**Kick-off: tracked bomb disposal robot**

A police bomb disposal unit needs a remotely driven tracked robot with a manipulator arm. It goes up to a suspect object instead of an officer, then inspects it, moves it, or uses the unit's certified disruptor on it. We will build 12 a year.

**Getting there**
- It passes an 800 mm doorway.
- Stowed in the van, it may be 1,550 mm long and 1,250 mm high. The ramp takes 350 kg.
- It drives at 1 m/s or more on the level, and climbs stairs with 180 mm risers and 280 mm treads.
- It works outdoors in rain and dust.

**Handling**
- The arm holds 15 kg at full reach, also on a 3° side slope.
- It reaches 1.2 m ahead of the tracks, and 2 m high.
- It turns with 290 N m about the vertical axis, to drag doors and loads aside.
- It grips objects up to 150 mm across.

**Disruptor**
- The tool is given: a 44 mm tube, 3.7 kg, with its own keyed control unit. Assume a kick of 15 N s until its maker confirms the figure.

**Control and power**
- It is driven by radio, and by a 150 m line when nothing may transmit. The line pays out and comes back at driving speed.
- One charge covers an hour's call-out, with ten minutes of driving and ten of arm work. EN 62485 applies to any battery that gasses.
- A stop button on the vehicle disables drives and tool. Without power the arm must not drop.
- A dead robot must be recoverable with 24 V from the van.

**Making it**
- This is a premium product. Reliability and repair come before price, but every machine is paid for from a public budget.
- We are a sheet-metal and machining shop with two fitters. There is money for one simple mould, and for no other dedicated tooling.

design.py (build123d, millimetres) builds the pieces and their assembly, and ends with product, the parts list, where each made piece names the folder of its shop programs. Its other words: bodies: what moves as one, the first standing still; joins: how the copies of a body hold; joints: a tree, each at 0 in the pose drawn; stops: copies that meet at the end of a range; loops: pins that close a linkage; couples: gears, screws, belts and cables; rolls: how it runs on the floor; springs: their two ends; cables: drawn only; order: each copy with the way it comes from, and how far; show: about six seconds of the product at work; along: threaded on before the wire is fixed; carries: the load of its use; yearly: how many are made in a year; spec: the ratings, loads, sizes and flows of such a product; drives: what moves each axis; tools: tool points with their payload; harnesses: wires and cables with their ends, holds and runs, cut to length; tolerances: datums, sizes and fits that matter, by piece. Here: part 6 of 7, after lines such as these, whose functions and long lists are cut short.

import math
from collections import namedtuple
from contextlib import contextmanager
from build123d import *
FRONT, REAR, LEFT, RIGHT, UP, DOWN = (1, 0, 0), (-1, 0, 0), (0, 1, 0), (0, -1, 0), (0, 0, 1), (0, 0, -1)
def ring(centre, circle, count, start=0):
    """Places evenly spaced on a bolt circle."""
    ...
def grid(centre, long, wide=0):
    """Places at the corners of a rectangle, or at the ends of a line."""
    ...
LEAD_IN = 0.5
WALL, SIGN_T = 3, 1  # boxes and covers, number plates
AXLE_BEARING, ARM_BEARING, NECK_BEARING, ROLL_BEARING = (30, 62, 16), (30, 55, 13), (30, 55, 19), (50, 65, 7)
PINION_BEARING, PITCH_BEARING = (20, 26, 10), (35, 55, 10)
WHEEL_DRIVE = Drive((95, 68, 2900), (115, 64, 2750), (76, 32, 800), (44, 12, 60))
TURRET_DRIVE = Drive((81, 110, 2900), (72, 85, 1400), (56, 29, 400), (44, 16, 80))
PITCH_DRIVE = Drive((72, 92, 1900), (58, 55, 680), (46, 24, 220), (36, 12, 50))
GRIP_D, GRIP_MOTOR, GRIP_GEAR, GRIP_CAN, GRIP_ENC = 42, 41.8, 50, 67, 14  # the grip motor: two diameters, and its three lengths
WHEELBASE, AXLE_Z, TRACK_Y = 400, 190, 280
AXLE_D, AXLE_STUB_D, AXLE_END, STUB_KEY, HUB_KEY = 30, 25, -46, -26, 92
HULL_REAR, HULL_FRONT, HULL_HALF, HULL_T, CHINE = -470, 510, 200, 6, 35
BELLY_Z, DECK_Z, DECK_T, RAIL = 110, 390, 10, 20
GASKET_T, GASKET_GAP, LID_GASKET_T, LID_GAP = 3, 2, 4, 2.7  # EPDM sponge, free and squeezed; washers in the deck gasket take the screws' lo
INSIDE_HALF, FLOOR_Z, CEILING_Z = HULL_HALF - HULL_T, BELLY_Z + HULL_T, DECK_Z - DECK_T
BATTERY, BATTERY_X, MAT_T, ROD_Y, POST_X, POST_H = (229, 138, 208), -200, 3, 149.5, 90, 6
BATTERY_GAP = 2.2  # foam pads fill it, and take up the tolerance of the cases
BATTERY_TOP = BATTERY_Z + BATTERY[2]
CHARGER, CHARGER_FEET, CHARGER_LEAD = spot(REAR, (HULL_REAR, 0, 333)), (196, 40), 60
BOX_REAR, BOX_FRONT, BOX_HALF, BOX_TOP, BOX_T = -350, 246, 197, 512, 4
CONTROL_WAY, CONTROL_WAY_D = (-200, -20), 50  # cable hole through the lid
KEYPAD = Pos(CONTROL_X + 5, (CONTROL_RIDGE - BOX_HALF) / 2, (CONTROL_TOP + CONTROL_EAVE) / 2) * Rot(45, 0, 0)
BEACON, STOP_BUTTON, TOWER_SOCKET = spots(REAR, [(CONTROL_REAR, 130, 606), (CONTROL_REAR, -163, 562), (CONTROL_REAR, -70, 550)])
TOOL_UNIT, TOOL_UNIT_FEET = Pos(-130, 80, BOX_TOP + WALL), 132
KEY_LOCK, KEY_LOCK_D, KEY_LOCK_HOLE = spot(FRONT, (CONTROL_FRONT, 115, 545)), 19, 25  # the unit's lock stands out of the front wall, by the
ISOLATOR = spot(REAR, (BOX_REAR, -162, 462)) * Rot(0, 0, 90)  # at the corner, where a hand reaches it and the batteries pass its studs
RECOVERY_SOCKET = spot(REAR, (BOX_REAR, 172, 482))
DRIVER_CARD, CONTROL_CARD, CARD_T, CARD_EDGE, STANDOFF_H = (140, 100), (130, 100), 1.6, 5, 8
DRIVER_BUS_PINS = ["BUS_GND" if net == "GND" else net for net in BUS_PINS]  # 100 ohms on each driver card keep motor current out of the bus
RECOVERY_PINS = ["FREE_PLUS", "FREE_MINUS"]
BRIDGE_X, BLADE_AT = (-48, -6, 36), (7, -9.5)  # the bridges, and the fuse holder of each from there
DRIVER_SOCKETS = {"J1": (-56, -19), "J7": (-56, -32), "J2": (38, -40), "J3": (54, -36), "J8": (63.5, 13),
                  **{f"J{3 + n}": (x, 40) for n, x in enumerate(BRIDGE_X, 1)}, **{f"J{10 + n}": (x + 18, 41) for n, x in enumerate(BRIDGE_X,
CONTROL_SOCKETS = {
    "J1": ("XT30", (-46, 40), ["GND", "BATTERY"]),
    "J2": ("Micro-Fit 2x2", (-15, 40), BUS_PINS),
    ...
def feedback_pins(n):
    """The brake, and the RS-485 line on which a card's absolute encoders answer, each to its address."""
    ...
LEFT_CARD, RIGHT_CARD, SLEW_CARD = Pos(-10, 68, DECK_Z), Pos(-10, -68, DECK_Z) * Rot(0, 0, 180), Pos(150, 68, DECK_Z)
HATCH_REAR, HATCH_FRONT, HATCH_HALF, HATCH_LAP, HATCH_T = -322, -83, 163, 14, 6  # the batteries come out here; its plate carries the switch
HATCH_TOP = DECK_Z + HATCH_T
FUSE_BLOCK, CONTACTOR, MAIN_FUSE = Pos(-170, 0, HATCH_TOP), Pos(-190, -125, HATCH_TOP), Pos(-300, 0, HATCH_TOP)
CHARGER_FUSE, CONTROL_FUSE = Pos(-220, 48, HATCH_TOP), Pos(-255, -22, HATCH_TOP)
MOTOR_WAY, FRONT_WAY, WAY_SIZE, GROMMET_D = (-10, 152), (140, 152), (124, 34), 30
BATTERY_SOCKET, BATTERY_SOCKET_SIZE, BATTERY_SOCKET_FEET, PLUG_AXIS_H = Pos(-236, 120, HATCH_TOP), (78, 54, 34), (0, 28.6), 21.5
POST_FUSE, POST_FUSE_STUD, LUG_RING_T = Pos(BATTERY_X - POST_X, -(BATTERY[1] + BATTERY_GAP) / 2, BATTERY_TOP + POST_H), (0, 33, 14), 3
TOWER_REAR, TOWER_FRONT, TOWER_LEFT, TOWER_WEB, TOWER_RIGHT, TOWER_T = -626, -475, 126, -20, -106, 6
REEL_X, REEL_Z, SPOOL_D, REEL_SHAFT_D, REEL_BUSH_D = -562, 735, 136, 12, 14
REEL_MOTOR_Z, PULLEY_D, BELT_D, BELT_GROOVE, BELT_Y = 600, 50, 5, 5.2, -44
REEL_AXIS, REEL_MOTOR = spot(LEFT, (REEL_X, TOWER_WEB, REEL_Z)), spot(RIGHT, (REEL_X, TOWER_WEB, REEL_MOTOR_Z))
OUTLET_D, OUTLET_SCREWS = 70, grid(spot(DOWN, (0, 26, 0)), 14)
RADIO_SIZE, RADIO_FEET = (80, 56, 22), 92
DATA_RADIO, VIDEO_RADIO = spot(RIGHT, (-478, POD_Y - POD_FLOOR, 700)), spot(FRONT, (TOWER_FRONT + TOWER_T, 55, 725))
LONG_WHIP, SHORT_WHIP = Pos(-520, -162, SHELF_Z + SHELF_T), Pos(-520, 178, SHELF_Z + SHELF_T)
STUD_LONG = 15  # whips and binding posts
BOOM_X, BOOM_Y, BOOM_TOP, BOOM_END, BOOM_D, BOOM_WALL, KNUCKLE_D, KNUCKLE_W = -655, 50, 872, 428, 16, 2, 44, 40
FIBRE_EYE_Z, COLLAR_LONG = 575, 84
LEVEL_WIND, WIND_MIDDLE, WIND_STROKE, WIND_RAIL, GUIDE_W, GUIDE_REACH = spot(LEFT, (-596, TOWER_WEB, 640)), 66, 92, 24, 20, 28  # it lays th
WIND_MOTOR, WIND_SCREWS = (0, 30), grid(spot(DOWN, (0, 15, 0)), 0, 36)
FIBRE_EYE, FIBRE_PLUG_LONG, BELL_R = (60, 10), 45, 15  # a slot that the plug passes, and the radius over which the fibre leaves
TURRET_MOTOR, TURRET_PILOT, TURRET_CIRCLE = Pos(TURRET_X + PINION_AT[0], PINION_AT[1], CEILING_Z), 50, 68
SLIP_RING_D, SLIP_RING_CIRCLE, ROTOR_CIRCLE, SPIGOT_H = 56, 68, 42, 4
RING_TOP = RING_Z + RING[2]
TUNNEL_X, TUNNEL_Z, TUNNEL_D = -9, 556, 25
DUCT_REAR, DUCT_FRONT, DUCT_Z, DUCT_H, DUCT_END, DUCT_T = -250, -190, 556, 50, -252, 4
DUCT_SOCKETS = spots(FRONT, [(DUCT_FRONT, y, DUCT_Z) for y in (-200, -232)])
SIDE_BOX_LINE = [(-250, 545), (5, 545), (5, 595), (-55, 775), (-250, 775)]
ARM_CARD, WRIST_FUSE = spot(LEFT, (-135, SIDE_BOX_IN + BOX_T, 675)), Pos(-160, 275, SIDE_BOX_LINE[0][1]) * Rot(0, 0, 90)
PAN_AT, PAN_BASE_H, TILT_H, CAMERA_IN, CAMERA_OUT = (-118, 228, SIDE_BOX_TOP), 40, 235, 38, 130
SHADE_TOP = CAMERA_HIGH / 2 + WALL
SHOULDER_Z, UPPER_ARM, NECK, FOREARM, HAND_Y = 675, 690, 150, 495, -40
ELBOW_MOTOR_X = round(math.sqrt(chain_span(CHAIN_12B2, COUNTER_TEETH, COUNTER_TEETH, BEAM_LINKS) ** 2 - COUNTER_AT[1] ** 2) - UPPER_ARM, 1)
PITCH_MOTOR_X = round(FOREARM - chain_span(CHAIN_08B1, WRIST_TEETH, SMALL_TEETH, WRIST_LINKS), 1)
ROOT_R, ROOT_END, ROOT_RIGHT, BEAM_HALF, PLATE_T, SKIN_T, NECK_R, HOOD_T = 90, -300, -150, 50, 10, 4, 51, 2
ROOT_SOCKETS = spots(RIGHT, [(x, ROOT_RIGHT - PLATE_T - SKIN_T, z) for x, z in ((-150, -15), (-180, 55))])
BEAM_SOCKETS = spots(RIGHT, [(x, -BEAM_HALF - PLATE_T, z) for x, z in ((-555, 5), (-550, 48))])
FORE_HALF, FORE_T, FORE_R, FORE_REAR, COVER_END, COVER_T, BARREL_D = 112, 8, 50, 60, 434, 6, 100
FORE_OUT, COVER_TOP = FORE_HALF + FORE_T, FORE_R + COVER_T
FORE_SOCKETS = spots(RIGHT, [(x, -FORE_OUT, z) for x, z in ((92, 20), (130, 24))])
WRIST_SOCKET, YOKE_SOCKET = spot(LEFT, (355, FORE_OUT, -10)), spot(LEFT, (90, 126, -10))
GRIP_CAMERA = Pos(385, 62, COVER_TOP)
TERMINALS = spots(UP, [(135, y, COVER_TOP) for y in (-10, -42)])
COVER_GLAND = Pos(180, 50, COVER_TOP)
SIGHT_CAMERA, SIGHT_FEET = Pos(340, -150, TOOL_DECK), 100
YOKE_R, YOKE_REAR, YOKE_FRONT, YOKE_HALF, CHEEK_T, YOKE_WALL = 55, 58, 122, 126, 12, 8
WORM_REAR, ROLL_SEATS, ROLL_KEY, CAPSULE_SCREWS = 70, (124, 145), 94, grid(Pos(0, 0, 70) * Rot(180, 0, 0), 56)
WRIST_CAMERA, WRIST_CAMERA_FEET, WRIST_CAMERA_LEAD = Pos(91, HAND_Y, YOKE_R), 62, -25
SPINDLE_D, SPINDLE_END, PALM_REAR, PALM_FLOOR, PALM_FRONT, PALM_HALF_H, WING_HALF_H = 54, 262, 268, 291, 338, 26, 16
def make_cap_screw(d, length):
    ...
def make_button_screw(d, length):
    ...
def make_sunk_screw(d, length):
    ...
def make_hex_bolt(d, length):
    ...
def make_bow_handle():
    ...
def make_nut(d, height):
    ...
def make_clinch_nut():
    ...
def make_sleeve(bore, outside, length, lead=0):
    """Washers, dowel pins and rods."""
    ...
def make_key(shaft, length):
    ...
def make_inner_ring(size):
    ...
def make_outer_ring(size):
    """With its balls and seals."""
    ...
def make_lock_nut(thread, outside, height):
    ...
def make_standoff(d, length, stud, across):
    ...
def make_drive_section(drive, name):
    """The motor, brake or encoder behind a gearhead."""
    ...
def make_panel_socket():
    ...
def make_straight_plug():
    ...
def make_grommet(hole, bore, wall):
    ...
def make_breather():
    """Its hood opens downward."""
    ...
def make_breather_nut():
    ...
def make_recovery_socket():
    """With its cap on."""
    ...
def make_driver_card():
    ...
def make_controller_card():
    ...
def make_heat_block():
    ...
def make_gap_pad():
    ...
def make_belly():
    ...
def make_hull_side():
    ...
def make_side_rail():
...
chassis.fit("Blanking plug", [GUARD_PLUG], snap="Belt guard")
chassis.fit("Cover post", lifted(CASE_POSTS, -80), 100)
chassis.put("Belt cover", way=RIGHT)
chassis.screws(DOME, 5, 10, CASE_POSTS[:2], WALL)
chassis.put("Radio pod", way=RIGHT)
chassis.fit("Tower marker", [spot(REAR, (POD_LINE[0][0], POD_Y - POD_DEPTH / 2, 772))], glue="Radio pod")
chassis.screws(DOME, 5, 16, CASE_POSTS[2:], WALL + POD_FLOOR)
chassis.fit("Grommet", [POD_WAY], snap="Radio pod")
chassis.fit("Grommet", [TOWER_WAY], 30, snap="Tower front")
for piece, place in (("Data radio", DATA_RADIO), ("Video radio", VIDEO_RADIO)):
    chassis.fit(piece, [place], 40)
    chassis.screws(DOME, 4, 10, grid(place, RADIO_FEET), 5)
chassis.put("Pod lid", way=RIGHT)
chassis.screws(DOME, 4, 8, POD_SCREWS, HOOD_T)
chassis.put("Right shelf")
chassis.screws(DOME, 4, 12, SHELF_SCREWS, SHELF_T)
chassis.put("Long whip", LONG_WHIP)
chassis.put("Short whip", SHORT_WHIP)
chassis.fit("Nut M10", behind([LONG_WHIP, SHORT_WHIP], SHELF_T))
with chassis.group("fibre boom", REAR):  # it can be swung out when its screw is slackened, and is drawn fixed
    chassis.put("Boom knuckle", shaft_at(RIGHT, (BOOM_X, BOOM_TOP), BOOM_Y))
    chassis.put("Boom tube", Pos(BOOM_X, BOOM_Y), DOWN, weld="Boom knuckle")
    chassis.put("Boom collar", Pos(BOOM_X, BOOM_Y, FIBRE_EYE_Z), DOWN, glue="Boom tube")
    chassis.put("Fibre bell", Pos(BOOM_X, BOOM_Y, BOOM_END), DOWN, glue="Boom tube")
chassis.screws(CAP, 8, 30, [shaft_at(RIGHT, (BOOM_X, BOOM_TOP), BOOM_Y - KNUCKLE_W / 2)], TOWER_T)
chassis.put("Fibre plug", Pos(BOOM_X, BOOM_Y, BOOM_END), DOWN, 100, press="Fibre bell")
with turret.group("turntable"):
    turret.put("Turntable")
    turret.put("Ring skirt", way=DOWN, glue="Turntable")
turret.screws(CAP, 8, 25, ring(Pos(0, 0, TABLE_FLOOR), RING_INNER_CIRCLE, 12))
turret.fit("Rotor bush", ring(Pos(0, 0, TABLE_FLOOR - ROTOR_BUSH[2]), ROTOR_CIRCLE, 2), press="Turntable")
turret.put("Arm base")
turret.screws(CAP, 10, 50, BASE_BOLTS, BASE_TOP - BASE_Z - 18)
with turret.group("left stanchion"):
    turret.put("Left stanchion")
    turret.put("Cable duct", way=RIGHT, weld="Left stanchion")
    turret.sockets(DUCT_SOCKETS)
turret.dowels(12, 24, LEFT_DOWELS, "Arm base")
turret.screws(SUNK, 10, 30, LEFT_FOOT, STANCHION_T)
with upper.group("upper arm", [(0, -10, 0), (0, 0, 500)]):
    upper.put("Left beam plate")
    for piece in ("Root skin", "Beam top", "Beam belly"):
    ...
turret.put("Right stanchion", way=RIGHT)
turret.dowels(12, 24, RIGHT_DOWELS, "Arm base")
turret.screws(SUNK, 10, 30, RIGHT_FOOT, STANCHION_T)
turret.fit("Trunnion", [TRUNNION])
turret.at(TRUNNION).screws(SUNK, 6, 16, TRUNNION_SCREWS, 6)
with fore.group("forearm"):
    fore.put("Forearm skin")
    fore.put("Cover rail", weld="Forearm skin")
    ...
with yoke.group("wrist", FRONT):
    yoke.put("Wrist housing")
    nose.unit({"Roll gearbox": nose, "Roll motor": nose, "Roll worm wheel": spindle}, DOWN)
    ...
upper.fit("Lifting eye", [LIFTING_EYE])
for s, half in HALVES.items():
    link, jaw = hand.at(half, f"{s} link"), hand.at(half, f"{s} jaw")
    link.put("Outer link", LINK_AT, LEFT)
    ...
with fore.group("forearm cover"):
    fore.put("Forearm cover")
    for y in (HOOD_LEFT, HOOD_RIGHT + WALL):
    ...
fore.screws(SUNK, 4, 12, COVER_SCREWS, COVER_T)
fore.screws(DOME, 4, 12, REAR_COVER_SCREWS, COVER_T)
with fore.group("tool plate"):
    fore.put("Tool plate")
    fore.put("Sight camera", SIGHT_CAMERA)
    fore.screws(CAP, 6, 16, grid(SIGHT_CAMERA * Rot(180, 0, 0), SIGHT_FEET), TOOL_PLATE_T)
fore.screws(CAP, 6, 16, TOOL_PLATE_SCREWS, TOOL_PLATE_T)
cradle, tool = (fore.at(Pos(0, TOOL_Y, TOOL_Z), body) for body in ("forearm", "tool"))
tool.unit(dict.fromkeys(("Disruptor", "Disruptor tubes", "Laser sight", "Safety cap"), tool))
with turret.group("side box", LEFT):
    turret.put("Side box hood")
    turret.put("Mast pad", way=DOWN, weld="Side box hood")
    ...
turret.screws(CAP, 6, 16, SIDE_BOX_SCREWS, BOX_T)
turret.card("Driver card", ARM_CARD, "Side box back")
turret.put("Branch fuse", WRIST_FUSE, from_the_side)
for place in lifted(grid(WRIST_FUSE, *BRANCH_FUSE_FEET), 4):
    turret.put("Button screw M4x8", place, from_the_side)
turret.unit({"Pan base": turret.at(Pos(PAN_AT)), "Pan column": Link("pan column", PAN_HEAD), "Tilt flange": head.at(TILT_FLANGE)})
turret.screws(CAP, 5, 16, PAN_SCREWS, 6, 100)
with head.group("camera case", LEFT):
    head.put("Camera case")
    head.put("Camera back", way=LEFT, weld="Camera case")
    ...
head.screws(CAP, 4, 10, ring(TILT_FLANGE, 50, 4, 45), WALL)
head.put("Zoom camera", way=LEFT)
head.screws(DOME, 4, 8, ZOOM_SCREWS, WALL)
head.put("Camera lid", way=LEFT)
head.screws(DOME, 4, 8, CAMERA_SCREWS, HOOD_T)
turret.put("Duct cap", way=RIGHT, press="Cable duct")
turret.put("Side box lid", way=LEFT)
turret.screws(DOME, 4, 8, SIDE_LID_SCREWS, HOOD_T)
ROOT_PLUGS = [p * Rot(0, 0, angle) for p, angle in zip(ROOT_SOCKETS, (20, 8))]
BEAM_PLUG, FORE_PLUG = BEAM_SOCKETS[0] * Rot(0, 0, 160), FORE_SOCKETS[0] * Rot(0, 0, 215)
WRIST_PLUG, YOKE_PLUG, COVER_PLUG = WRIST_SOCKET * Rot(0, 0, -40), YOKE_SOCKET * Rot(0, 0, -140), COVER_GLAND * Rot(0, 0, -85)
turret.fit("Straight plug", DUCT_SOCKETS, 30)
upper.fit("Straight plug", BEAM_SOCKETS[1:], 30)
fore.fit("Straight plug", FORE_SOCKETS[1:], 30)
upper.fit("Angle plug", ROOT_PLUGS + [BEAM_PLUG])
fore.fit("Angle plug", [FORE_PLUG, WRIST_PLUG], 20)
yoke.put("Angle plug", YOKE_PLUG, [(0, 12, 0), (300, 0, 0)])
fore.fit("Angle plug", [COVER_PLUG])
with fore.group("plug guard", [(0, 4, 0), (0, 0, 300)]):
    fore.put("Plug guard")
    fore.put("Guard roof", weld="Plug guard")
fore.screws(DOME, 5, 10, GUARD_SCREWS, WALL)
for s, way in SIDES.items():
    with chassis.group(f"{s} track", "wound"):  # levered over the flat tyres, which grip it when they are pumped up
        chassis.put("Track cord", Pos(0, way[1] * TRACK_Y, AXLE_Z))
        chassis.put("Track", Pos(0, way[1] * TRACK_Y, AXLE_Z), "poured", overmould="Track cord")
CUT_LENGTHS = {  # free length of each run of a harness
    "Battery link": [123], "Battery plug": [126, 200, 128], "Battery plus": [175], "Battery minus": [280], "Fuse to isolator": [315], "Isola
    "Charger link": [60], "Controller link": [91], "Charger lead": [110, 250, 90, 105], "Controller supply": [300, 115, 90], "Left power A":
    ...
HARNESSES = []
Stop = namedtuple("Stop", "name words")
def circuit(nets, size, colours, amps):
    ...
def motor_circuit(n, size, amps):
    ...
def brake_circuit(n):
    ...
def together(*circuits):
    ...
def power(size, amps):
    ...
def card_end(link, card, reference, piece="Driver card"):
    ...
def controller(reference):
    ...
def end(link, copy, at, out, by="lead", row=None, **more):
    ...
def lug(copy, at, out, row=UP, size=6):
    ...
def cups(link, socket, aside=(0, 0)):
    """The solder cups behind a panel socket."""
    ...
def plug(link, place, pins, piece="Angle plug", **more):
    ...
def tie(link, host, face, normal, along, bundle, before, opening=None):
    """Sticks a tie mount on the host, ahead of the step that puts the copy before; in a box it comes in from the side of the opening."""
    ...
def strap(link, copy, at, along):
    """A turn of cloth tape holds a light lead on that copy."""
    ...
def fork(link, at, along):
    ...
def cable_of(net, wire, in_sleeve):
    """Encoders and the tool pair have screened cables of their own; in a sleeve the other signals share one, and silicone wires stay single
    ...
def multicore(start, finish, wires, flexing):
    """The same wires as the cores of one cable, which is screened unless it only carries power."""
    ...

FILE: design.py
def harness(link, name, after, runs, connections, cover="sleeve", boxed=False):
    """A connection is (end, end, circuit); a card's pins are those of the circuit, and other ends number their wires in turn.
    A boxed harness is short and shut in metal, and is all single wires."""
    stops, pins, wires, cables = {s.name: s.words for run in runs for s in run if isinstance(s, Stop)}, {}, [], []
    lengths = iter(CUT_LENGTHS.get(name, []))
    for *ends, cores in connections:
        sorts = {}
        for pin, net, wire, amps in cores:
            numbers = []
            for stop in ends:
                used = pins.setdefault(stop.name, {})
                numbers.append(pin if "board" in stop.words else used.setdefault((net.split(">")[0], wire), len(used) + 1))
            sorts.setdefault(cable_of(net, wire, cover == "sleeve" and len(cores) > 2), []).append([net, *(f"{stop.name}.{k}" for stop, k in zip(ends, numbers)), wire, amps])
        for sort, rows in sorts.items():
            if sort and len(rows) > 1 and not boxed:
                cables.append(multicore(*ends, rows, str(cover).startswith("conduit")))
            else:
                wires += rows
    for key, count in ((key, len(used)) for key, used in pins.items() if stops[key].get("by") in ("lead", "solder") and len(used) > 2):
        face = Plane(stops[key]["at"], z_dir=stops[key]["out"]).location
        stops[key] = {**stops[key], "pins": {str(k): xyz(p) for k, p in enumerate(ring(face, 1.8 * math.sqrt(count), count), 1)}}
    routes = [[word for s in run[:-1] for word in ((s.name, next(lengths, 0)) if isinstance(s, Stop) else (xyz(link.frame * Pos(s)),))] + [run[-1].name] for run in runs]
    HARNESSES.append({"name": name, "after": after, "ends": {k: v for k, v in stops.items() if "along" not in v}, "holds": {k: v for k, v in stops.items() if "along" in v},
                      "runs": [{"via": via, "cover": cover} if cover and len(wires) > 1 else via for via in routes], "wires": wires, "cables": cables})
    return HARNESSES[-1]


def lead(link, name, after, cores, *run, **words):
    return harness(link, name, after, [run], [(run[0], run[-1], cores)], **words)


def at_step(stop, after):
    """The same end or hold, closed at another step than its harness is laid."""
    return stop._replace(words={**stop.words, "after": after}) if after else stop


def drive_lead(link, name, after, card, n, cores, *run, plugged=None):
    """From a gear motor to a fork over its card, and on to the sockets of bridge n."""
    motor, feedback = (at_step(card_end(link, card, f"J{first + n}"), plugged) for first in (3, 10))
    arch = [xyz(card * Pos(*DRIVER_SOCKETS[f"J{10 + n}"]) * Pos(p)) for p in ((-8, 42, 59), (-5, 25, 66), (-1, 7, 59))] if link is chassis else []
    harness(link, name, after, [run, [run[-1], motor], [run[-1], *arch, feedback]], [(run[0], motor, cores), (run[0], feedback, brake_circuit(n) + ENCODER)])


BUS = circuit(DRIVER_BUS_PINS, "AWG22", "red yellow black green", 0.5)
BUS_FEED = [(pin, "GND>BUS_GND" if net == "BUS_GND" else net, wire, amps) for pin, net, wire, amps in BUS]
TURRET_SIGNALS = circuit(CONTROL_SOCKETS["J7"][2], "AWG22", "orange yellow black green red white grey violet brown blue", 2.4)
ENCODER = [(pin, feedback_pins(1)[pin - 1], f"AWG26 flex {colour}", 0.05) for pin, colour in ((2, "violet"), (3, "white"), (5, "blue"), (6, "yellow"))]
CAN_PAIR = BUS[1::2]
TOWER_DATA = circuit(CONTROL_SOCKETS["J5"][2], "AWG22", "orange black white grey yellow blue", 1)
FIBRE_DATA = circuit(CONTROL_SOCKETS["J8"][2], "AWG22", "red black green violet brown blue", 0.3)
CONTROLS = circuit(CONTROL_SOCKETS["J4"][2], "AWG22", "red red brown blue" + " orange yellow black green" * 2, 0.4)
TOOL_PAIR = circuit(["TOOL_A", "TOOL_B"], "AWG22 flex", "pink grey", 0.05)  # the certified unit keeps it shorted until its key is turned
CAMERA_FEED = {n: circuit(["+12V" if n == 1 else "+12VT", "GND", f"VIDEO{n}"], "AWG24 flex", "red black yellow", 0.4) for n in range(1, 6)}
REEL_WIRES, WIND_WIRES = motor_circuit(1, "AWG18", 2), motor_circuit(2, "AWG18", 0.3)
SHOULDER_WIRES, ELBOW_WIRES = motor_circuit(1, "AWG14", 17), motor_circuit(2, "AWG16", 10)
ARM_MOTORS = together(SHOULDER_WIRES, ELBOW_WIRES, brake_circuit(1), brake_circuit(2)[1:], ENCODER)  # a hybrid insert: four 30 A contacts and eight for signals
ROLL_WIRES, GRIP_WIRES = motor_circuit(2, "AWG22", 2.2), motor_circuit(3, "AWG22", 2.8)
ARM_POWER, WRIST_SUPPLY, WRIST_POWER = power("AWG12 silicone", 27), power("AWG14 silicone", 8), power("AWG16 silicone", 8)
WRIST_FEED = together(WRIST_POWER, BUS)
TOOL_FEED = together(circuit(["+12VT", "GND", "VIDEO3", "VIDEO4", "VIDEO5", "GND"], "AWG24 flex", "red black yellow white green blue", 0.9), TOOL_PAIR)

# Supply
STUD_Z, STUD_X, STUD_Y = BATTERY_TOP + POST_H, BATTERY_X - POST_X, (BATTERY[1] + BATTERY_GAP) / 2
heavy = lambda net, colour="red": [(1, net, f"35 mm2 silicone {colour}", 150)]
stud = lambda copy, place, at, out, **more: end(chassis.at(place), copy, at, out, "ring M6" if copy.startswith("Branch") else "ring M8", UP, **more)
named = lambda pole, stop: stop._replace(name=f"{stop.name} {pole}")
lead(chassis, "Battery link", BATTERIES_IN, heavy("MIDPOINT"), named("minus", lug("Battery-1", (BATTERY_X + POST_X, -STUD_Y, STUD_Z), LEFT)), (-110, 0, 348), named("plus", lug("Battery-2", (BATTERY_X + POST_X, STUD_Y, STUD_Z), RIGHT)))
coupler, mouth = chassis.at(BATTERY_SOCKET * Pos(0, 0, PLUG_AXIS_H)), BATTERY_SOCKET_SIZE[0] / 2
pack, split = end(coupler, "Battery socket-1", (mouth, 0, 0), FRONT, "SB175", LEFT, after=DECK_READY), fork(chassis, (-165, 112, 356), REAR)
plus, minus = stud("Post fuse-1", POST_FUSE, POST_FUSE_STUD, (0.5, 0.866, 0)), lug("Battery-2", (STUD_X, STUD_Y, STUD_Z), (0.866, 0.5, 0))
harness(chassis, "Battery plug", BATTERIES_IN, [[pack, (-108, 118, 387), split], [split, (-232, 65, 360), plus], [split, minus]],
        [(pack, plus, heavy("PLUS")), (pack, minus, heavy("GND", "black"))], None)
plus, minus = (end(coupler, "Battery socket-1", (-mouth, y, 0), REAR) for y in (-13, 13))
lead(chassis, "Battery plus", DECK_READY, heavy("PLUS"), plus, (-322, 85, 417), (-330, 25, 418), stud("Main fuse-1", MAIN_FUSE, (0, -30, 20), (-0.707, 0.707, 0)))
lead(chassis, "Battery minus", DECK_READY, heavy("GND", "black"), minus, (-312, 135, 448), (-272, 138, 480), (-200, 122, 452), named("minus", stud("Fuse block-1", FUSE_BLOCK, (-18, 40, 26), LEFT)))
lower_stud, upper_stud = sorted((xyz(p) for p in grid(ISOLATOR * Pos(0, 0, -30), 24)), key=lambda at: at[2])
lead(chassis, "Fuse to isolator", DECK_READY, heavy("FUSED"), stud("Main fuse-1", MAIN_FUSE, (0, 30, 20), LEFT), (-305, 82, 450), (-312, 20, 480), lug("Isolator-1", upper_stud, LEFT, FRONT, 8))
lead(chassis, "Isolator to contactor", DECK_READY, heavy("BATTERY"), lug("Isolator-1", lower_stud, LEFT, FRONT, 8), (-285, -108, 456), stud("Contactor-1", CONTACTOR, (-14, 0, 55), REAR))
lead(chassis, "Contactor to fuses", DECK_READY, heavy("+24V"), stud("Contactor-1", CONTACTOR, (14, 0, 55), LEFT), named("plus", stud("Fuse block-1", FUSE_BLOCK, (-18, -40, 26), RIGHT)))
lead(chassis, "Charger link", DECK_READY, heavy("FUSED"), stud("Main fuse-1", MAIN_FUSE, (0, 30, 23), FRONT), stud("Branch fuse-1", CHARGER_FUSE, (0, -18, 20), REAR))
lead(chassis, "Controller link", DECK_READY, heavy("BATTERY"), stud("Contactor-1", CONTACTOR, (-14, 0, 58), (-0.5, 0.866, 0)), stud("Branch fuse-2", CONTROL_FUSE, (0, -18, 20), (0.5, -0.866, 0)))
charger, plus = end(chassis.at(CHARGER), "Charger-1", (CHARGER_LEAD, 0, 0), DOWN), stud("Branch fuse-1", CHARGER_FUSE, (0, 18, 20), REAR, after=DECK_READY)
minus = named("minus", stud("Fuse block-1", FUSE_BLOCK, (-18, 40, 32), (-0.866, 0.5, 0), after=DECK_READY))
first, split = tie(chassis, "Deck-1", (-380, 90, CEILING_Z), DOWN, FRONT, 6, "Plinth-1"), fork(chassis, (-256, 120, 446), RIGHT)
harness(chassis, "Charger lead", BATTERIES_IN, [[charger, first, (-290, 152, 366), (-250, 156, 395), (-252, 154, 432), split], [split, (-262, 80, 430), plus], [split, minus]],
        [(charger, plus, [(1, "CHARGE", "AWG16 red", 8)]), (charger, minus, [(2, "GND", "AWG16 black", 8)])])
supply, plus, minus = controller("J1"), stud("Branch fuse-2", CONTROL_FUSE, (0, 18, 20), FRONT), named("minus", stud("Fuse block-1", FUSE_BLOCK, (-18, 40, 29), RIGHT))
split = fork(chassis, (-150, -10, 470), REAR)
harness(chassis, "Controller supply", DECK_READY, [[supply, (70, -15, 470), split], [split, plus], [split, (-190, 0, 446), minus]],
        [(supply, minus, [(1, "GND", "AWG16 black", 3.4)]), (supply, plus, [(2, "BATTERY", "AWG16 red", 3.4)])])
branch = lambda y: end(chassis, "Fuse block-1", (-140, y, HATCH_TOP + 15), FRONT, "screw", UP, pitch=8)
for name, y, card, reference, amps, way in (("Left power A", 45, LEFT_CARD, "J1", 26, [(-95, 52, 452)]), ("Left power B", 27, LEFT_CARD, "J7", 26, [(-95, 32, 452)]),
                                            ("Slew power", 9, SLEW_CARD, "J1", 18, [tie(chassis, "Deck-1", (-20, 8, DECK_Z), UP, FRONT, 9, "Isolator-1"), (50, 8, 412), (75, 40, 452)]),
                                            ("Right power B", -9, RIGHT_CARD, "J7", 26, [(-90, -8, 408), (-20, -8, 410), (25, -28, 452)]), ("Right power A", -27, RIGHT_CARD, "J1", 26, [(-80, -50, 432), (20, -55, 455)])):
    lead(chassis, name, DECK_READY, power("AWG12 silicone", amps), branch(y), *way, card_end(chassis, card, reference), cover=None)
lead(chassis, "Contactor coil", DECK_READY, circuit(CONTROL_SOCKETS["J3"][2], "AWG22", "red blue", 0.35), controller("J3"), (80, -160, 485),
     tie(chassis, "Right coaming-1", (0, BOX_T - BOX_HALF, 485), LEFT, REAR, 4, "Isolator-1"), (-110, -170, 470), end(chassis.at(CONTACTOR), "Contactor-1", (25, 0, 25), FRONT))
inlet, sockets = end(chassis.at(RECOVERY_SOCKET), "Recovery socket-1", (0, 0, -9), DOWN), [card_end(chassis, card, "J8") for card in (RIGHT_CARD, LEFT_CARD, SLEW_CARD)]
first, second = (tie(chassis, "Left coaming-1", (x, BOX_HALF - BOX_T, 484), RIGHT, FRONT, 6, "Isolator-1") for x in (-150, 10))

harness(chassis, "Recovery loom", DECK_READY, [[inlet, first, second, (190, 178, 484), (222, 110, 465), sockets[2]], [second, (58, 150, 478), (55, 92, 455), sockets[1]],
                                               [first, (-85, 140, 480), (-75, 0, 476), (-73, -70, 460), sockets[0]]],
        [(inlet, socket, circuit(RECOVERY_PINS, "AWG22", colours, 1.5)) for socket, colours in zip(sockets, ("red blue", "brown white", "yellow green"))])

# Bus and drives in the hull
for name, start, way, finish in (("Bus to slew card", controller("J2"), (170, 5, 455), card_end(chassis, SLEW_CARD, "J3")),
                                 ("Bus to left card", card_end(chassis, SLEW_CARD, "J2"), (115, 15, 475), card_end(chassis, LEFT_CARD, "J3")),
                                 ("Bus to right card", card_end(chassis, LEFT_CARD, "J2"), (-10, 0, 450), card_end(chassis, RIGHT_CARD, "J2"))):
    lead(chassis, name, DECK_READY, BUS_FEED if name == "Bus to slew card" else BUS, start, way, finish)
for k, (name, place) in enumerate(STATIONS.items(), 1):
    x, s = place.position.X, round(heading(place)[1])
    along, card = round(x / WHEELBASE), LEFT_CARD if s > 0 else RIGHT_CARD
    n = 2 + s * along
    slot = (card * Pos(BRIDGE_X[n - 1] + 9, 0)).position.X
    way = [(0.85 * x, s * 165, 315), tie(chassis, f"Hull side-{1 + (s < 0)}", (x / 2, s * INSIDE_HALF, 320), (0, -s, 0), (-along, 0, 0), 10, "Battery mat-1")] if along else []
    drive_lead(chassis, f"{name.capitalize()} lead", HULL_OPEN, card, n, motor_circuit(n, "AWG12", 17), end(chassis, f"Wheel motor-{k}", (x, s * 94, AXLE_Z + 56), UP), *way,
               (slot, s * MOTOR_WAY[1], 355), fork(chassis, (slot, s * (MOTOR_WAY[1] + 6), 415), UP), plugged=DECK_READY)
drive_lead(chassis, "Turret motor lead", DECK_ON_BENCH, SLEW_CARD, 3, motor_circuit(3, "AWG18", 8), end(chassis.at(TURRET_MOTOR), "Turret motor-1", (-34.5, 0, -150), REAR),
           (190, 110, 270), (185, 155, 370), fork(chassis, (187, 158, 415), UP), plugged=DECK_READY)
lead(chassis, "Driving camera lead", HULL_OPEN, CAMERA_FEED[1], at_step(controller("J6"), DECK_READY), (188, -135, 432), (180, -155, 385), (215, -185, 345),
     tie(chassis, "Hull side-2", (400, -INSIDE_HALF, 345), LEFT, FRONT, 4, "Battery mat-1"), (465, -60, 325), end(chassis, "Driving camera-1", (HULL_FRONT, 0, 320), REAR))
# What hangs under the deck is tied on the bench; its tails are led under the cross rail, and plugged, when the deck is lowered
stator = lambda x, y: end(plinth, "Slip ring stator-1", (x, y, CEILING_Z - 4), DOWN)
under_deck = lambda y, bundle: tie(chassis, "Deck-1", (290, y, CEILING_Z), DOWN, FRONT, bundle, "Plinth-1")
lead(chassis, "Slip ring power", DECK_ON_BENCH, ARM_POWER, at_step(branch(-45), DECK_READY), (-100, -110, 440), at_step(tie(chassis, "Right coaming-1", (-20, BOX_T - BOX_HALF, 462), LEFT, FRONT, 9, "Isolator-1"), DECK_READY),
     (88, -160, 440), (98, -156, 370), (215, -160, 335), under_deck(-155, 9), (375, -90, 335), (372, -45, 330), stator(0, -16))
lead(chassis, "Wrist supply", DECK_ON_BENCH, WRIST_SUPPLY, at_step(card_end(chassis, SLEW_CARD, "J7"), DECK_READY), (120, 50, 468), (150, 148, 450), (150, 160, 365), (215, 160, 340),
     under_deck(150, 7), (370, 100, 340), (370, 45, 335), stator(0, 16))
lead(chassis, "Slip ring signals", DECK_ON_BENCH, TURRET_SIGNALS, at_step(controller("J7"), DECK_READY), (160, -130, 450), (150, -155, 385), (215, -120, 340), under_deck(-70, 7), (335, -30, 335), stator(-16, 0))

# Control box
panel_wires, button, beacon = controller("J4"), end(chassis.at(STOP_BUTTON), "Stop button-1", (0, 0, -40), DOWN, "screw", FRONT, pitch=8), end(chassis.at(BEACON), "Beacon-1", (0, 0, -14), DOWN)
keypad, tool_unit = end(chassis.at(KEYPAD), "Keypad-1", (0, 0, 0), DOWN, "JST XH 4", FRONT), end(chassis.at(TOOL_UNIT), "Tool control unit-1", (-40, 20, 30), REAR, "Micro-Fit 2x2", LEFT)
split = tie(chassis, "Control tray-1", (-250, -20, BOX_TOP + WALL), UP, REAR, 7, "Beacon-1")
harness(chassis, "Control box loom", "@deck lid", [[panel_wires, (100, -90, 470), tie(chassis, "Deck lid-1", (-90, -65, BOX_TOP - BOX_T), DOWN, REAR, 7, "Beacon-1"), (-160, -45, 492), (*CONTROL_WAY, 510), split], [split, (-285, -60, 528), (-262, -120, 535), (-255, -155, 556), button],
                                                    [split, (-285, 30, 540), (-280, 125, 592), beacon], [split, (-278, -45, 560), (-205, -120, 575), keypad], [split, (-280, 20, 530), (-230, 95, 545), tool_unit]],
        [(panel_wires, button, CONTROLS[:2]), (panel_wires, beacon, CONTROLS[2:4]), (panel_wires, keypad, CONTROLS[4:8]), (panel_wires, tool_unit, CONTROLS[8:])])
lead(chassis, "Tool line in the hull", "@deck lid", TOOL_PAIR, end(chassis.at(TOOL_UNIT), "Tool control unit-1", (-40, -30, 30), REAR, "Micro-Fit 2x1", LEFT), (-215, 20, 545), (-195, -8, 505),
     tie(chassis, "Deck lid-1", (-90, -35, BOX_TOP - BOX_T), DOWN, FRONT, 4, "Beacon-1"),
     (70, -125, 490), (120, -150, 385), (215, -140, 335), at_step(under_deck(-128, 4), DECK_ON_BENCH), (400, -60, 350), at_step(stator(16, 0), DECK_ON_BENCH))

# Tower
data, tether, outlet = controller("J5"), controller("J8"), cups(chassis, TOWER_SOCKET)
drive_end, wind_end, feedback = (card_end(chassis, SLEW_CARD, reference) for reference in ("J4", "J5", "J11"))
split = tie(chassis, "Deck lid-1", (10, 60, BOX_TOP - BOX_T), DOWN, REAR, 13, "Beacon-1")
harness(chassis, "Tower feed", "@deck lid", [[data, (130, 10, 490), split], [drive_end, (75, 90, 480), split], [feedback, (95, 85, 485), split],
                                             [split, (-130, 10, 485), (-190, -22, 490), (-206, -26, 530), (-250, -55, 575), outlet], [tether, (160, 20, 490), split], [wind_end, (120, 80, 488), split]],
        [(data, outlet, TOWER_DATA), (tether, outlet, FIBRE_DATA), (drive_end, outlet, REEL_WIRES), (feedback, outlet, ENCODER), (wind_end, outlet, WIND_WIRES)])
# The potted leads of reel, level wind and spool are threaded through the tower's front before the plug is wired
inlet, split = plug(chassis, TOWER_SOCKET, 19, "Straight plug", fitted_in_place=True), tie(chassis, "Tower front-1", (TOWER_FRONT + TOWER_T, 100, 580), FRONT, UP, 15, "Video radio-1")
data, video = end(chassis.at(DATA_RADIO), "Data radio-1", (20, -28, 12), RIGHT, "JST XH 4", FRONT), end(chassis.at(VIDEO_RADIO), "Video radio-1", (20, -28, 12), RIGHT, "M8 3")
drive_end, wind_end = end(chassis, "Reel motor-1", (REEL_X + 16.5, 46, REEL_MOTOR_Z), FRONT), end(chassis.at(LEVEL_WIND), "Level wind-1", (0, WIND_MOTOR[1] + 11, 70), LEFT)
tether, inside = end(chassis.at(REEL_AXIS), "Spool outlet-1", (0, OUTLET_D / 2, 5), LEFT), fork(chassis, (-498, 50, REEL_MOTOR_Z), REAR)
on_web = tie(chassis, "Tower web-1", (-535, TOWER_WEB, 635), LEFT, (-0.6, 0, 0.8), 7, "Reel bush-1")
tower_loom = harness(chassis, "Tower loom", "Video radio-1", [[inlet, (-415, -40, 535), (-430, 70, 532), split], [split, (-435, 60, 635), (-435, -70, 620), (-442, -118, 625), data], [split, video],
                                                             [split, (-425, 88, 640), (-420, 52, 605), inside], [inside, drive_end], [inside, (-526, 50, 578), (-565, 50, 555), wind_end],
                                                             [inside, (-518, 20, 604), on_web, tether]],
                     [(inlet, data, TOWER_DATA[:4]), (inlet, video, TOWER_DATA[4:]), (inlet, tether, FIBRE_DATA), (inlet, drive_end, REEL_WIRES + ENCODER), (inlet, wind_end, WIND_WIRES + ENCODER)])
tower_loom["wires"].append(["+12VR", f"{inlet.name}.1", f"{video.name}.3", "AWG22 orange", 0.7])
for name, radio, place, whip, foot, way in (("Data aerial", "Data radio-1", DATA_RADIO, "Long whip-1", LONG_WHIP, [(-490, -158, 785)]),
                                            ("Video aerial", "Video radio-1", VIDEO_RADIO, "Short whip-1", SHORT_WHIP, [(-450, 140, 790)])):
    aerial = harness(chassis, name, "Short whip-1", [[end(chassis.at(place), radio, (10, 15, RADIO_SIZE[2] + 12), UP, "SMA", exit=list(UP)), *way, end(chassis.at(foot), whip, (0, 0, -STUD_LONG), DOWN)]], [])
    aerial["cables"] = [{"kind": "coax", "d": 2.8, "from": radio, "to": whip}]

# Turret and side box
SIDE_BOX_READY, SIDE_FLOOR = "@camera case", SIDE_BOX_LINE[0][1]
rotor, split = end(turret, "Slip ring rotor-1", (0, 0, RING_TOP - SPIGOT_H), UP), tie(turret, "Side box floor-1", (-30, 160, SIDE_FLOOR), UP, LEFT, 11, "Pan base-1", LEFT)
supply, data, mast = card_end(turret, ARM_CARD, "J1"), card_end(turret, ARM_CARD, "J3"), end(turret, "Pan base-1", PAN_AT, DOWN, "JST XH 7", FRONT)
unfused, fused = (Stop(f"wrist fuse {name}", end(turret.at(WRIST_FUSE), "Branch fuse-3", (0, y, 20), REAR, "ring M6", UP).words) for name, y in (("in", -18), ("out", 18)))
outlet = cups(turret, DUCT_SOCKETS[1], (0, -5))
harness(turret, "Turret loom", SIDE_BOX_READY, [[rotor, (0, 5, 520), (TUNNEL_X, 65, TUNNEL_Z), (TUNNEL_X - 3, 105, TUNNEL_Z + 2), split], [split, (-70, 230, 610), (-180, 200, 685), supply], [split, (-45, 215, 620), (-78, 180, 705), data],
                                               [split, (-60, 240, 640), mast], [split, (-70, 225, 575), (-130, 228, 572), unfused], [split, (-100, 205, 556), (-228, 135, 555), (-233, 60, 550), (-232, -210, 543), outlet]],
        [(rotor, supply, ARM_POWER), (rotor, data, BUS_FEED),
         (rotor, mast, [(*wire[:3], min(wire[3], 1.8)) for wire in TURRET_SIGNALS[:6]] + TOOL_FEED[5:6]), (rotor, unfused, WRIST_SUPPLY[1:]), (rotor, outlet, WRIST_POWER[:1] + TOOL_FEED)])
data, outlet = card_end(turret, ARM_CARD, "J2"), cups(turret, DUCT_SOCKETS[1], (0, 5))
split = tie(turret, "Side box end-1", (DUCT_REAR + WALL, 160, 620), FRONT, DOWN, 7, "Pan base-1", LEFT)
harness(turret, "Wrist feed in the turret", SIDE_BOX_READY, [[fused, (-200, 215, 610), (-230, 180, 660), split], [data, (-160, 175, 745), (-235, 165, 700), split], [split, (-230, 110, 569), (-232, -205, 567), outlet]],
        [(fused, outlet, WRIST_POWER[1:]), (data, outlet, BUS)])
sockets, outlet = [card_end(turret, ARM_CARD, reference) for reference in ("J4", "J11", "J5", "J12")], cups(turret, DUCT_SOCKETS[0])
split = tie(turret, "Side box floor-1", (-208, 135, SIDE_FLOOR), UP, RIGHT, 12, "Pan base-1", LEFT)
harness(turret, "Arm motors in the turret", SIDE_BOX_READY, [*[[socket, (-200 + 14 * k, 185, 600), split] for k, socket in enumerate(sockets)], [split, (-212, 0, 556), (-228, -170, 555), outlet]],
        [(socket, outlet, cores) for socket, cores in zip(sockets, (SHOULDER_WIRES, brake_circuit(1) + ENCODER, ELBOW_WIRES, brake_circuit(2)[1:]))])
flange, zoom, lamp = end(head, "Tilt flange-1", (0, CAMERA_IN, 0), LEFT, "JST PH 7", UP), end(head, "Zoom camera-1", (-20, ZOOM_Y, -30), REAR, "JST PH 5", LEFT), end(head, "Spot lamp-1", (LAMP_LEAD_X, ZOOM_Y, SHADE_TOP), DOWN)
harness(head, "Mast camera loom", "Zoom camera-1", [[flange, (-35, 58, -10), (-48, 85, -28), zoom], [flange, (5, 65, 25), lamp]],
        [(flange, zoom, CAMERA_FEED[2] + circuit(["CANH", "CANL"], "AWG24 flex", "white green", 0)), (flange, lamp, circuit(["LAMP", "GND"], "AWG24 flex", "brown blue", 0.4))], "twisted")

# Conduits round shoulder, elbow and wrist
for name, socket, place, cores, poles, y, reach in (("Shoulder motor conduit", DUCT_SOCKETS[0], ROOT_PLUGS[0], ARM_MOTORS, 12, -205, 105),
                                                    ("Shoulder feed conduit", DUCT_SOCKETS[1], ROOT_PLUGS[1], together(WRIST_FEED, TOOL_FEED), 19, -230, 125)):
    lead(turret, name, last("Angle plug"), cores, plug(turret, socket, poles, "Straight plug"), (10, y, 660 - reach), (reach, y, 625), (10, y, 620 + reach), plug(upper, place, poles), cover="conduit 16")
lead(upper, "Elbow feed conduit", last("Angle plug"), WRIST_FEED, plug(upper, BEAM_PLUG, 6), (-635, -145, 85), plug(fore, FORE_PLUG, 6), cover="conduit 13")
lead(upper, "Elbow tool conduit", last("Angle plug"), TOOL_FEED, plug(upper, BEAM_SOCKETS[1], 9, "Straight plug"), (-570, -265, 110), plug(fore, FORE_SOCKETS[1], 9, "Straight plug"), cover="conduit 13")
lead(fore, "Wrist conduit", last("Angle plug"), together(ROLL_WIRES, GRIP_WIRES, ENCODER, CAMERA_FEED[5]), plug(fore, WRIST_PLUG, 12), (470, 165, 70), plug(yoke, YOKE_PLUG, 12), cover="conduit 8")

# Upper arm
lead(upper, "Shoulder motor lead", "Panel socket-5", SHOULDER_WIRES + brake_circuit(1) + ENCODER, end(upper, "Shoulder brake-1", (-38, -62, 0), REAR), (-110, -70, -5), cups(upper, ROOT_SOCKETS[0], (5, 0)))
lead(upper, "Elbow motor lead", "Panel socket-5", ELBOW_WIRES + brake_circuit(2) + ENCODER, end(upper, "Elbow motor-1", (ELBOW_MOTOR_X, -78, -48.5), DOWN), (-180, -82, -72), (-150, -105, -35), cups(upper, ROOT_SOCKETS[0], (-5, 0)))
for name, cores, socket, aside, z in (("Wrist feed in the beam", WRIST_FEED, BEAM_SOCKETS[0], -5, 15), ("Tool feed in the beam", TOOL_FEED, BEAM_SOCKETS[1], 5, 55)):
    lead(upper, name, "Panel socket-5", cores, cups(upper, ROOT_SOCKETS[1], (0, aside)), (-215, -105, 68 + aside), (-280, -42, 62 + aside),
         tie(upper, "Right beam plate-1", (-400, -BEAM_HALF, z), LEFT, REAR, 7, "Shoulder reducer-1", REAR), (socket.position.X + 30, -18, socket.position.Z), cups(upper, socket))

# Forearm, wrist and gripper
FOREARM_READY = "Panel socket-10"
inlet, supply, data = cups(fore, FORE_SOCKETS[0]), card_end(fore, WRIST_CARD, "J1"), card_end(fore, WRIST_CARD, "J3")
split = tie(fore, "Forearm skin-1", (FORE_REAR + WALL, -20, 25), FRONT, LEFT, 7, "@pitch drive")
harness(fore, "Wrist feed in the forearm", FOREARM_READY, [[inlet, split], [split, (130, 40, 30), (190, 55, 25), supply], [split, (85, 60, 25), data]], [(inlet, supply, WRIST_POWER), (inlet, data, BUS)])
drive_lead(fore, "Pitch motor lead", FOREARM_READY, WRIST_CARD, 1, motor_circuit(1, "AWG18", 3.2), end(fore, "Pitch motor-1", (PITCH_MOTOR_X - 27.5, 35, 0), REAR), fork(fore, (218, 16, 20), (-0.8, -0.5, 0.33)))
sockets, outlet = [card_end(fore, WRIST_CARD, reference) for reference in ("J5", "J12", "J6")], cups(fore, WRIST_SOCKET, (-4, 0))
split = tie(fore, "Left forearm plate-1", (240, FORE_HALF, 34), RIGHT, FRONT, 9, "@pitch drive")
harness(fore, "Hand motors in the forearm", FOREARM_READY, [*[[socket, (156 - 18 * k, 40, 26), (180 - 5 * k, 98, 32), split] for k, socket in enumerate(sockets)], [split, (330, 75, 20), outlet]],
        [(socket, outlet, cores) for socket, cores in zip(sockets, (motor_circuit(2, "AWG18", 2.2), ENCODER, motor_circuit(3, "AWG18", 2.8)))])
data, outlet = card_end(fore, WRIST_CARD, "J2"), cups(fore, WRIST_SOCKET, (6, 0))
inlet, grip_camera, gland = cups(fore, FORE_SOCKETS[1]), end(fore.at(GRIP_CAMERA), "Grip camera-1", (-20, 0, 0), DOWN), cups(fore, COVER_GLAND)
posts = [end(fore.at(place), f"Tool terminal-{k}", (0, 0, -STUD_LONG), DOWN, "solder") for k, place in enumerate(TERMINALS, 1)]
split = tie(fore, "Forearm skin-1", (165, -50, WALL - FORE_R), UP, LEFT, 6, "@pitch drive")
on_motor = strap(fore, "Pitch motor-1", (PITCH_MOTOR_X, 32, PITCH_DRIVE.motor[0] / 2 + 2), FRONT)
harness(fore, "Tool feed in the forearm", FOREARM_READY, [[inlet, (150, -85, -15), split], [split, (205, -10, -10), (PITCH_MOTOR_X - 30, 22, 34), on_motor], [on_motor, (345, 50, 15), grip_camera], [on_motor, (350, 55, -10), outlet],
                                                           [split, (170, -25, 15), (176, 30, 18), gland], [data, (140, 72, 5), gland], *[[split, (150, -25, 0), post] for post in posts]],
        [(inlet, grip_camera, CAMERA_FEED[3]), (inlet, gland, CAMERA_FEED[4]), (inlet, outlet, CAMERA_FEED[5]), (data, gland, CAN_PAIR), (gland, grip_camera, CAN_PAIR),
         *[(inlet, post, [wire]) for post, wire in zip(posts, TOOL_PAIR)]], None)
lead(fore, "Sight camera lead", last("Angle plug"), CAMERA_FEED[4] + CAN_PAIR, plug(fore, COVER_PLUG, 6), tie(fore, "Forearm cover-1", (205, -45, COVER_TOP), UP, RIGHT, 4, "@tool plate"),
     (215, -110, 92), end(fore.at(SIGHT_CAMERA), "Sight camera-1", (-62, 0, 45), REAR))
breech, posts = end(tool, "Disruptor-1", (75, 0, 0), REAR), [end(fore.at(place), f"Tool terminal-{k}", (-6, 0, 9), REAR, "screw") for k, place in enumerate(TERMINALS, 1)]
split = tie(fore, "Forearm cover-1", (85, -85, COVER_TOP), UP, LEFT, 4, "@tool plate")
harness(fore, "Tool lead", last("Angle plug"), [[breech, (45, -190, 85), split], *[[split, post] for post in posts]], [(breech, post, [wire]) for post, wire in zip(posts, TOOL_PAIR)])
inlet, first, second = cups(yoke, YOKE_SOCKET), end(yoke, "Roll motor-1", (92, 35, 9), DOWN), end(yoke, "Capsule stator-1", (WORM_REAR - 6.5, HAND_Y, -10), DOWN)
split = tie(yoke, "Wrist housing-1", (85, 60, 6 - YOKE_R), UP, RIGHT, 7, "Roll gearbox-1")
camera = end(yoke.at(WRIST_CAMERA), "Wrist camera-1", (WRIST_CAMERA_LEAD, 0, 0), DOWN, "JST PH 3", LEFT)
harness(yoke, "Wrist loom", "Panel socket-11", [[inlet, split], [split, (90, 30, -25), first], [split, (64, 0, -35), (64, -30, -32), second], [split, (66, 15, -20), (64, -15, 25), camera]],
        [(inlet, first, ROLL_WIRES + ENCODER), (inlet, second, GRIP_WIRES + ENCODER), (inlet, camera, CAMERA_FEED[5])], boxed=True)
lead(hand, "Grip motor lead", "Lead screw-1", GRIP_WIRES + ENCODER, end(hand, "Capsule rotor-1", (WORM_REAR + 26, 0, 0), FRONT), (116, 2, -1), (124, 12, 0), (126, 8, 12), (126, -8, 12), (123, -13, 0),
     end(hand, "Grip motor-1", (SPINDLE_END - GRIP_GEAR - GRIP_CAN - GRIP_ENC - 4.5, 0, -GRIP_MOTOR * 0.2), (-0.5, -0.866, 0), "solder"), cover=None, boxed=True)  # to the plug that comes with the motor

# The fibre pays out from the back of the spool, passes the level wind's eye, slants into the boom's slot, and ends in the plug for the operator's console
EYE = guide.frame * Pos(-GUIDE_REACH, 0)

FIBRE = {"d": 2, "finish": "#d8501c plastic", "through": [[body, list(at), list(way)] for body, at, way in (
    ("fibre guide", (REEL_X - SPOOL_D / 2 + 3, EYE.position.Y, REEL_Z), DOWN), ("fibre guide", xyz(EYE), DOWN),
    ("chassis", (BOOM_X + BOOM_D / 2 + 1, BOOM_Y, FIBRE_EYE_Z - 10), (-0.3, 0, -1)),
    ("chassis", (BOOM_X, BOOM_Y, FIBRE_EYE_Z - 65), DOWN), ("chassis", (BOOM_X, BOOM_Y, BOOM_END + FIBRE_PLUG_LONG), DOWN))]}


def placed(piece, shape):
    return [place * shape for place in PLACES[piece]]


if __name__ == "__main__":
    assembly = Compound(children=[
        *placed("Belly", make_belly()),  # Belly
        *placed("Battery tray", make_battery_tray()),  # Battery tray
        *placed("Rod anchor", make_rod_anchor()),  # Rod anchor
        *placed("Hull side", make_hull_side()),  # Hull side
        *placed("Side rail", make_side_rail()),  # Side rail
        *placed("Jack block", make_jack_block()),  # Jack block
        *placed("Cross rail", make_cross_rail()),  # Cross rail
        *placed("Tow eye", make_tow_eye()),  # Tow eye
        *placed("Wheel gearhead", make_wheel_gearhead()),  # Wheel gearhead
        *placed("Wheel output", make_wheel_output()),  # Wheel output
        *placed("Wheel motor", make_drive_section(WHEEL_DRIVE, "motor")),  # Wheel motor
        *placed("Wheel brake", make_drive_section(WHEEL_DRIVE, "brake")),  # Wheel brake
        *placed("Wheel encoder", make_drive_section(WHEEL_DRIVE, "encoder")),  # Wheel encoder
        *placed("Axle housing", make_axle_housing()),  # Axle housing
        *placed("Axle bearing outer ring", make_outer_ring(AXLE_BEARING)),  # Axle bearing outer ring
        *placed("Axle bearing inner ring", make_inner_ring(AXLE_BEARING)),  # Axle bearing inner ring
        *placed("Axle seal", make_axle_seal()),  # Axle seal
        *placed("Axle", make_axle()),  # Axle
        *placed("Bearing spacer", make_bearing_spacer()),  # Bearing spacer
        *placed("Axle lock nut", make_lock_nut(AXLE_D, 45, 7)),  # Axle lock nut
        *placed("Key 8x7x32", make_key(30, 32)),  # Key 8x7x32
        *placed("Key 8x7x25", make_key(30, 25)),  # Key 8x7x25
        *placed("Hex bolt M8x30", make_hex_bolt(8, 30)),  # Hex bolt M8x30
        *placed("Wheel hub", make_wheel_hub()),  # Wheel hub
        *placed("Hub cap", make_hub_cap()),  # Hub cap
        *placed("Sunk screw M10x25", make_sunk_screw(10, 25)),  # Sunk screw M10x25
        *placed("Nut M8", make_nut(8, 6.8)),  # Nut M8
        *placed("Hex bolt M8x130", make_hex_bolt(8, 130)),  # Hex bolt M8x130
        *placed("Battery mat", make_battery_mat()),  # Battery mat
        *placed("Battery pad", make_battery_pad()),  # Battery pad
        *placed("Charger", make_charger()),  # Charger
        *placed("Cap screw M5x10", make_cap_screw(5, 10)),  # Cap screw M5x10
        *placed("Driving camera", make_driving_camera()),  # Driving camera
        *placed("Cap screw M4x10", make_cap_screw(4, 10)),  # Cap screw M4x10
        *placed("Deck gasket", make_deck_gasket()),  # Deck gasket
        *placed("Gasket stop", make_sleeve(6.4, 12, GASKET_GAP)),  # Gasket stop
        *placed("Deck", make_deck()),  # Deck
        *placed("Left coaming", make_left_coaming()),  # Left coaming
        *placed("Right coaming", make_right_coaming()),  # Right coaming
        *placed("Connector wall", make_connector_wall()),  # Connector wall
        *placed("Turret gearhead", make_turret_gearhead()),  # Turret gearhead
        *placed("Turret output", make_turret_output()),  # Turret output
        *placed("Turret motor", make_drive_section(TURRET_DRIVE, "motor")),  # Turret motor
        *placed("Turret brake", make_drive_section(TURRET_DRIVE, "brake")),  # Turret brake
        *placed("Turret encoder", make_drive_section(TURRET_DRIVE, "encoder")),  # Turret encoder
        *placed("Sunk screw M6x20", make_sunk_screw(6, 20)),  # Sunk screw M6x20
        *placed("Slew pinion", make_slew_pinion()),  # Slew pinion
        *placed("Plinth", make_plinth()),  # Plinth
        *placed("Cap screw M10x30", make_cap_screw(10, 30)),  # Cap screw M10x30
        *placed("Ring plate", make_ring_plate()),  # Ring plate
        *placed("Pinion bearing", make_sleeve(*PINION_BEARING, LEAD_IN)),  # Pinion bearing
        *placed("Hex bolt M12x40", make_hex_bolt(12, 40)),  # Hex bolt M12x40
        *placed("Slewing outer ring", make_slewing_outer_ring()),  # Slewing outer ring
        *placed("Slewing inner ring", make_slewing_inner_ring()),  # Slewing inner ring
        *placed("Slew gear", make_slew_gear()),  # Slew gear
        *placed("Cap screw M8x45", make_cap_screw(8, 45)),  # Cap screw M8x45
        *placed("Cap screw M8x30", make_cap_screw(8, 30)),  # Cap screw M8x30
        *placed("Slip ring stator", make_slip_ring_stator()),  # Slip ring stator
        *placed("Slip ring rotor", make_slip_ring_rotor()),  # Slip ring rotor
        *placed("Cap screw M4x12", make_cap_screw(4, 12)),  # Cap screw M4x12
        *placed("Deck grommet", make_deck_grommet()),  # Deck grommet
        *placed("Card standoff", make_standoff(3, STANDOFF_H, 4, 5.5)),  # Card standoff
        *placed("Heat block", make_heat_block()),  # Heat block
        *placed("Gap pad", make_gap_pad()),  # Gap pad
        *placed("Driver card", make_driver_card()),  # Driver card
        *placed("Cap screw M3x6", make_cap_screw(3, 6)),  # Cap screw M3x6
        *placed("Controller card", make_controller_card()),  # Controller card
        *placed("Cap screw M6x20", make_cap_screw(6, 20)),  # Cap screw M6x20
        *placed("Battery", make_battery()),  # Battery
        *placed("Battery rod", make_sleeve(0, 8, -230)),  # Battery rod
        *placed("Battery bar", make_battery_bar()),  # Battery bar
        *placed("Washer M8", make_sleeve(8.4, 16, 1.6)),  # Washer M8
        *placed("Battery hatch", make_battery_hatch()),  # Battery hatch
        *placed("Grommet", make_grommet(GROMMET_D, 24, HATCH_T)),  # Grommet
        *placed("Fuse block", make_fuse_block()),  # Fuse block
        *placed("Contactor", make_contactor()),  # Contactor
        *placed("Main fuse", make_main_fuse()),  # Main fuse
        *placed("Branch fuse", make_branch_fuse()),  # Branch fuse
        *placed("Cap screw M5x16", make_cap_screw(5, 16)),  # Cap screw M5x16
        *placed("Breather", make_breather()),  # Breather
        *placed("Breather nut", make_breather_nut()),  # Breather nut
        *placed("Recovery socket", make_recovery_socket()),  # Recovery socket
        *placed("Post fuse", make_post_fuse()),  # Post fuse
        *placed("Nut M6", make_nut(6, 5.2)),  # Nut M6
        *placed("Battery socket", make_battery_socket()),  # Battery socket
        *placed("Cap screw M5x40", make_cap_screw(5, 40)),  # Cap screw M5x40
        *placed("Isolator", make_isolator()),  # Isolator
        *placed("Button screw M4x8", make_button_screw(4, 8)),  # Button screw M4x8
        *placed("Data plate", make_data_plate()),  # Data plate
        *placed("Button screw M4x6", make_button_screw(4, 6)),  # Button screw M4x6
        *placed("Deck lid", make_deck_lid()),  # Deck lid
        *placed("Lid gasket", make_lid_gasket()),  # Lid gasket
        *placed("Lid keeper", make_lid_keeper()),  # Lid keeper
        *placed("Control tray", make_control_tray()),  # Control tray
        *placed("Cover seal", make_cover_seal()),  # Cover seal
        *placed("Bow handle", make_bow_handle()),  # Bow handle
        *placed("Button screw M4x10", make_button_screw(4, 10)),  # Button screw M4x10
        *placed("Panel socket", make_panel_socket()),  # Panel socket
        *placed("Button screw M3x6", make_button_screw(3, 6)),  # Button screw M3x6
        *placed("Tool control unit", make_tool_control_unit()),  # Tool control unit
        *placed("Lock grommet", make_grommet(KEY_LOCK_HOLE, KEY_LOCK_D, WALL)),  # Lock grommet
        *placed("Button screw M4x12", make_button_screw(4, 12)),  # Button screw M4x12
        *placed("Beacon", make_beacon()),  # Beacon
        *placed("Beacon lens", make_beacon_lens()),  # Beacon lens
        *placed("Stop button", make_stop_button()),  # Stop button
        *placed("Panel nut", make_panel_nut()),  # Panel nut
        *placed("Lid grommet", make_grommet(CONTROL_WAY_D, 30, BOX_T)),  # Lid grommet
        *placed("Straight plug", make_straight_plug()),  # Straight plug
        *placed("Control cover", make_control_cover()),  # Control cover
        *placed("Keypad", make_keypad()),  # Keypad
        *placed("Cover catch", make_cover_catch()),  # Cover catch
        *placed("Side number plate", make_side_number_plate()),  # Side number plate
        *placed("Type plate", make_type_plate()),  # Type plate
        *placed("Latch", make_latch()),  # Latch
        *placed("Rear hood", make_rear_hood()),  # Rear hood
        *placed("Clinch nut", make_clinch_nut()),  # Clinch nut
        *placed("Rear wall", make_rear_wall()),  # Rear wall
        *placed("Hood front", make_hood_front()),  # Hood front
        *placed("Rear floor", make_rear_floor()),  # Rear floor
        *placed("Knuckle bar", make_knuckle_bar()),  # Knuckle bar
        *placed("Rear number plate", make_rear_number_plate()),  # Rear number plate
        *placed("Button screw M6x10", make_button_screw(6, 10)),  # Button screw M6x10
        *placed("Tower foot", make_tower_foot()),  # Tower foot
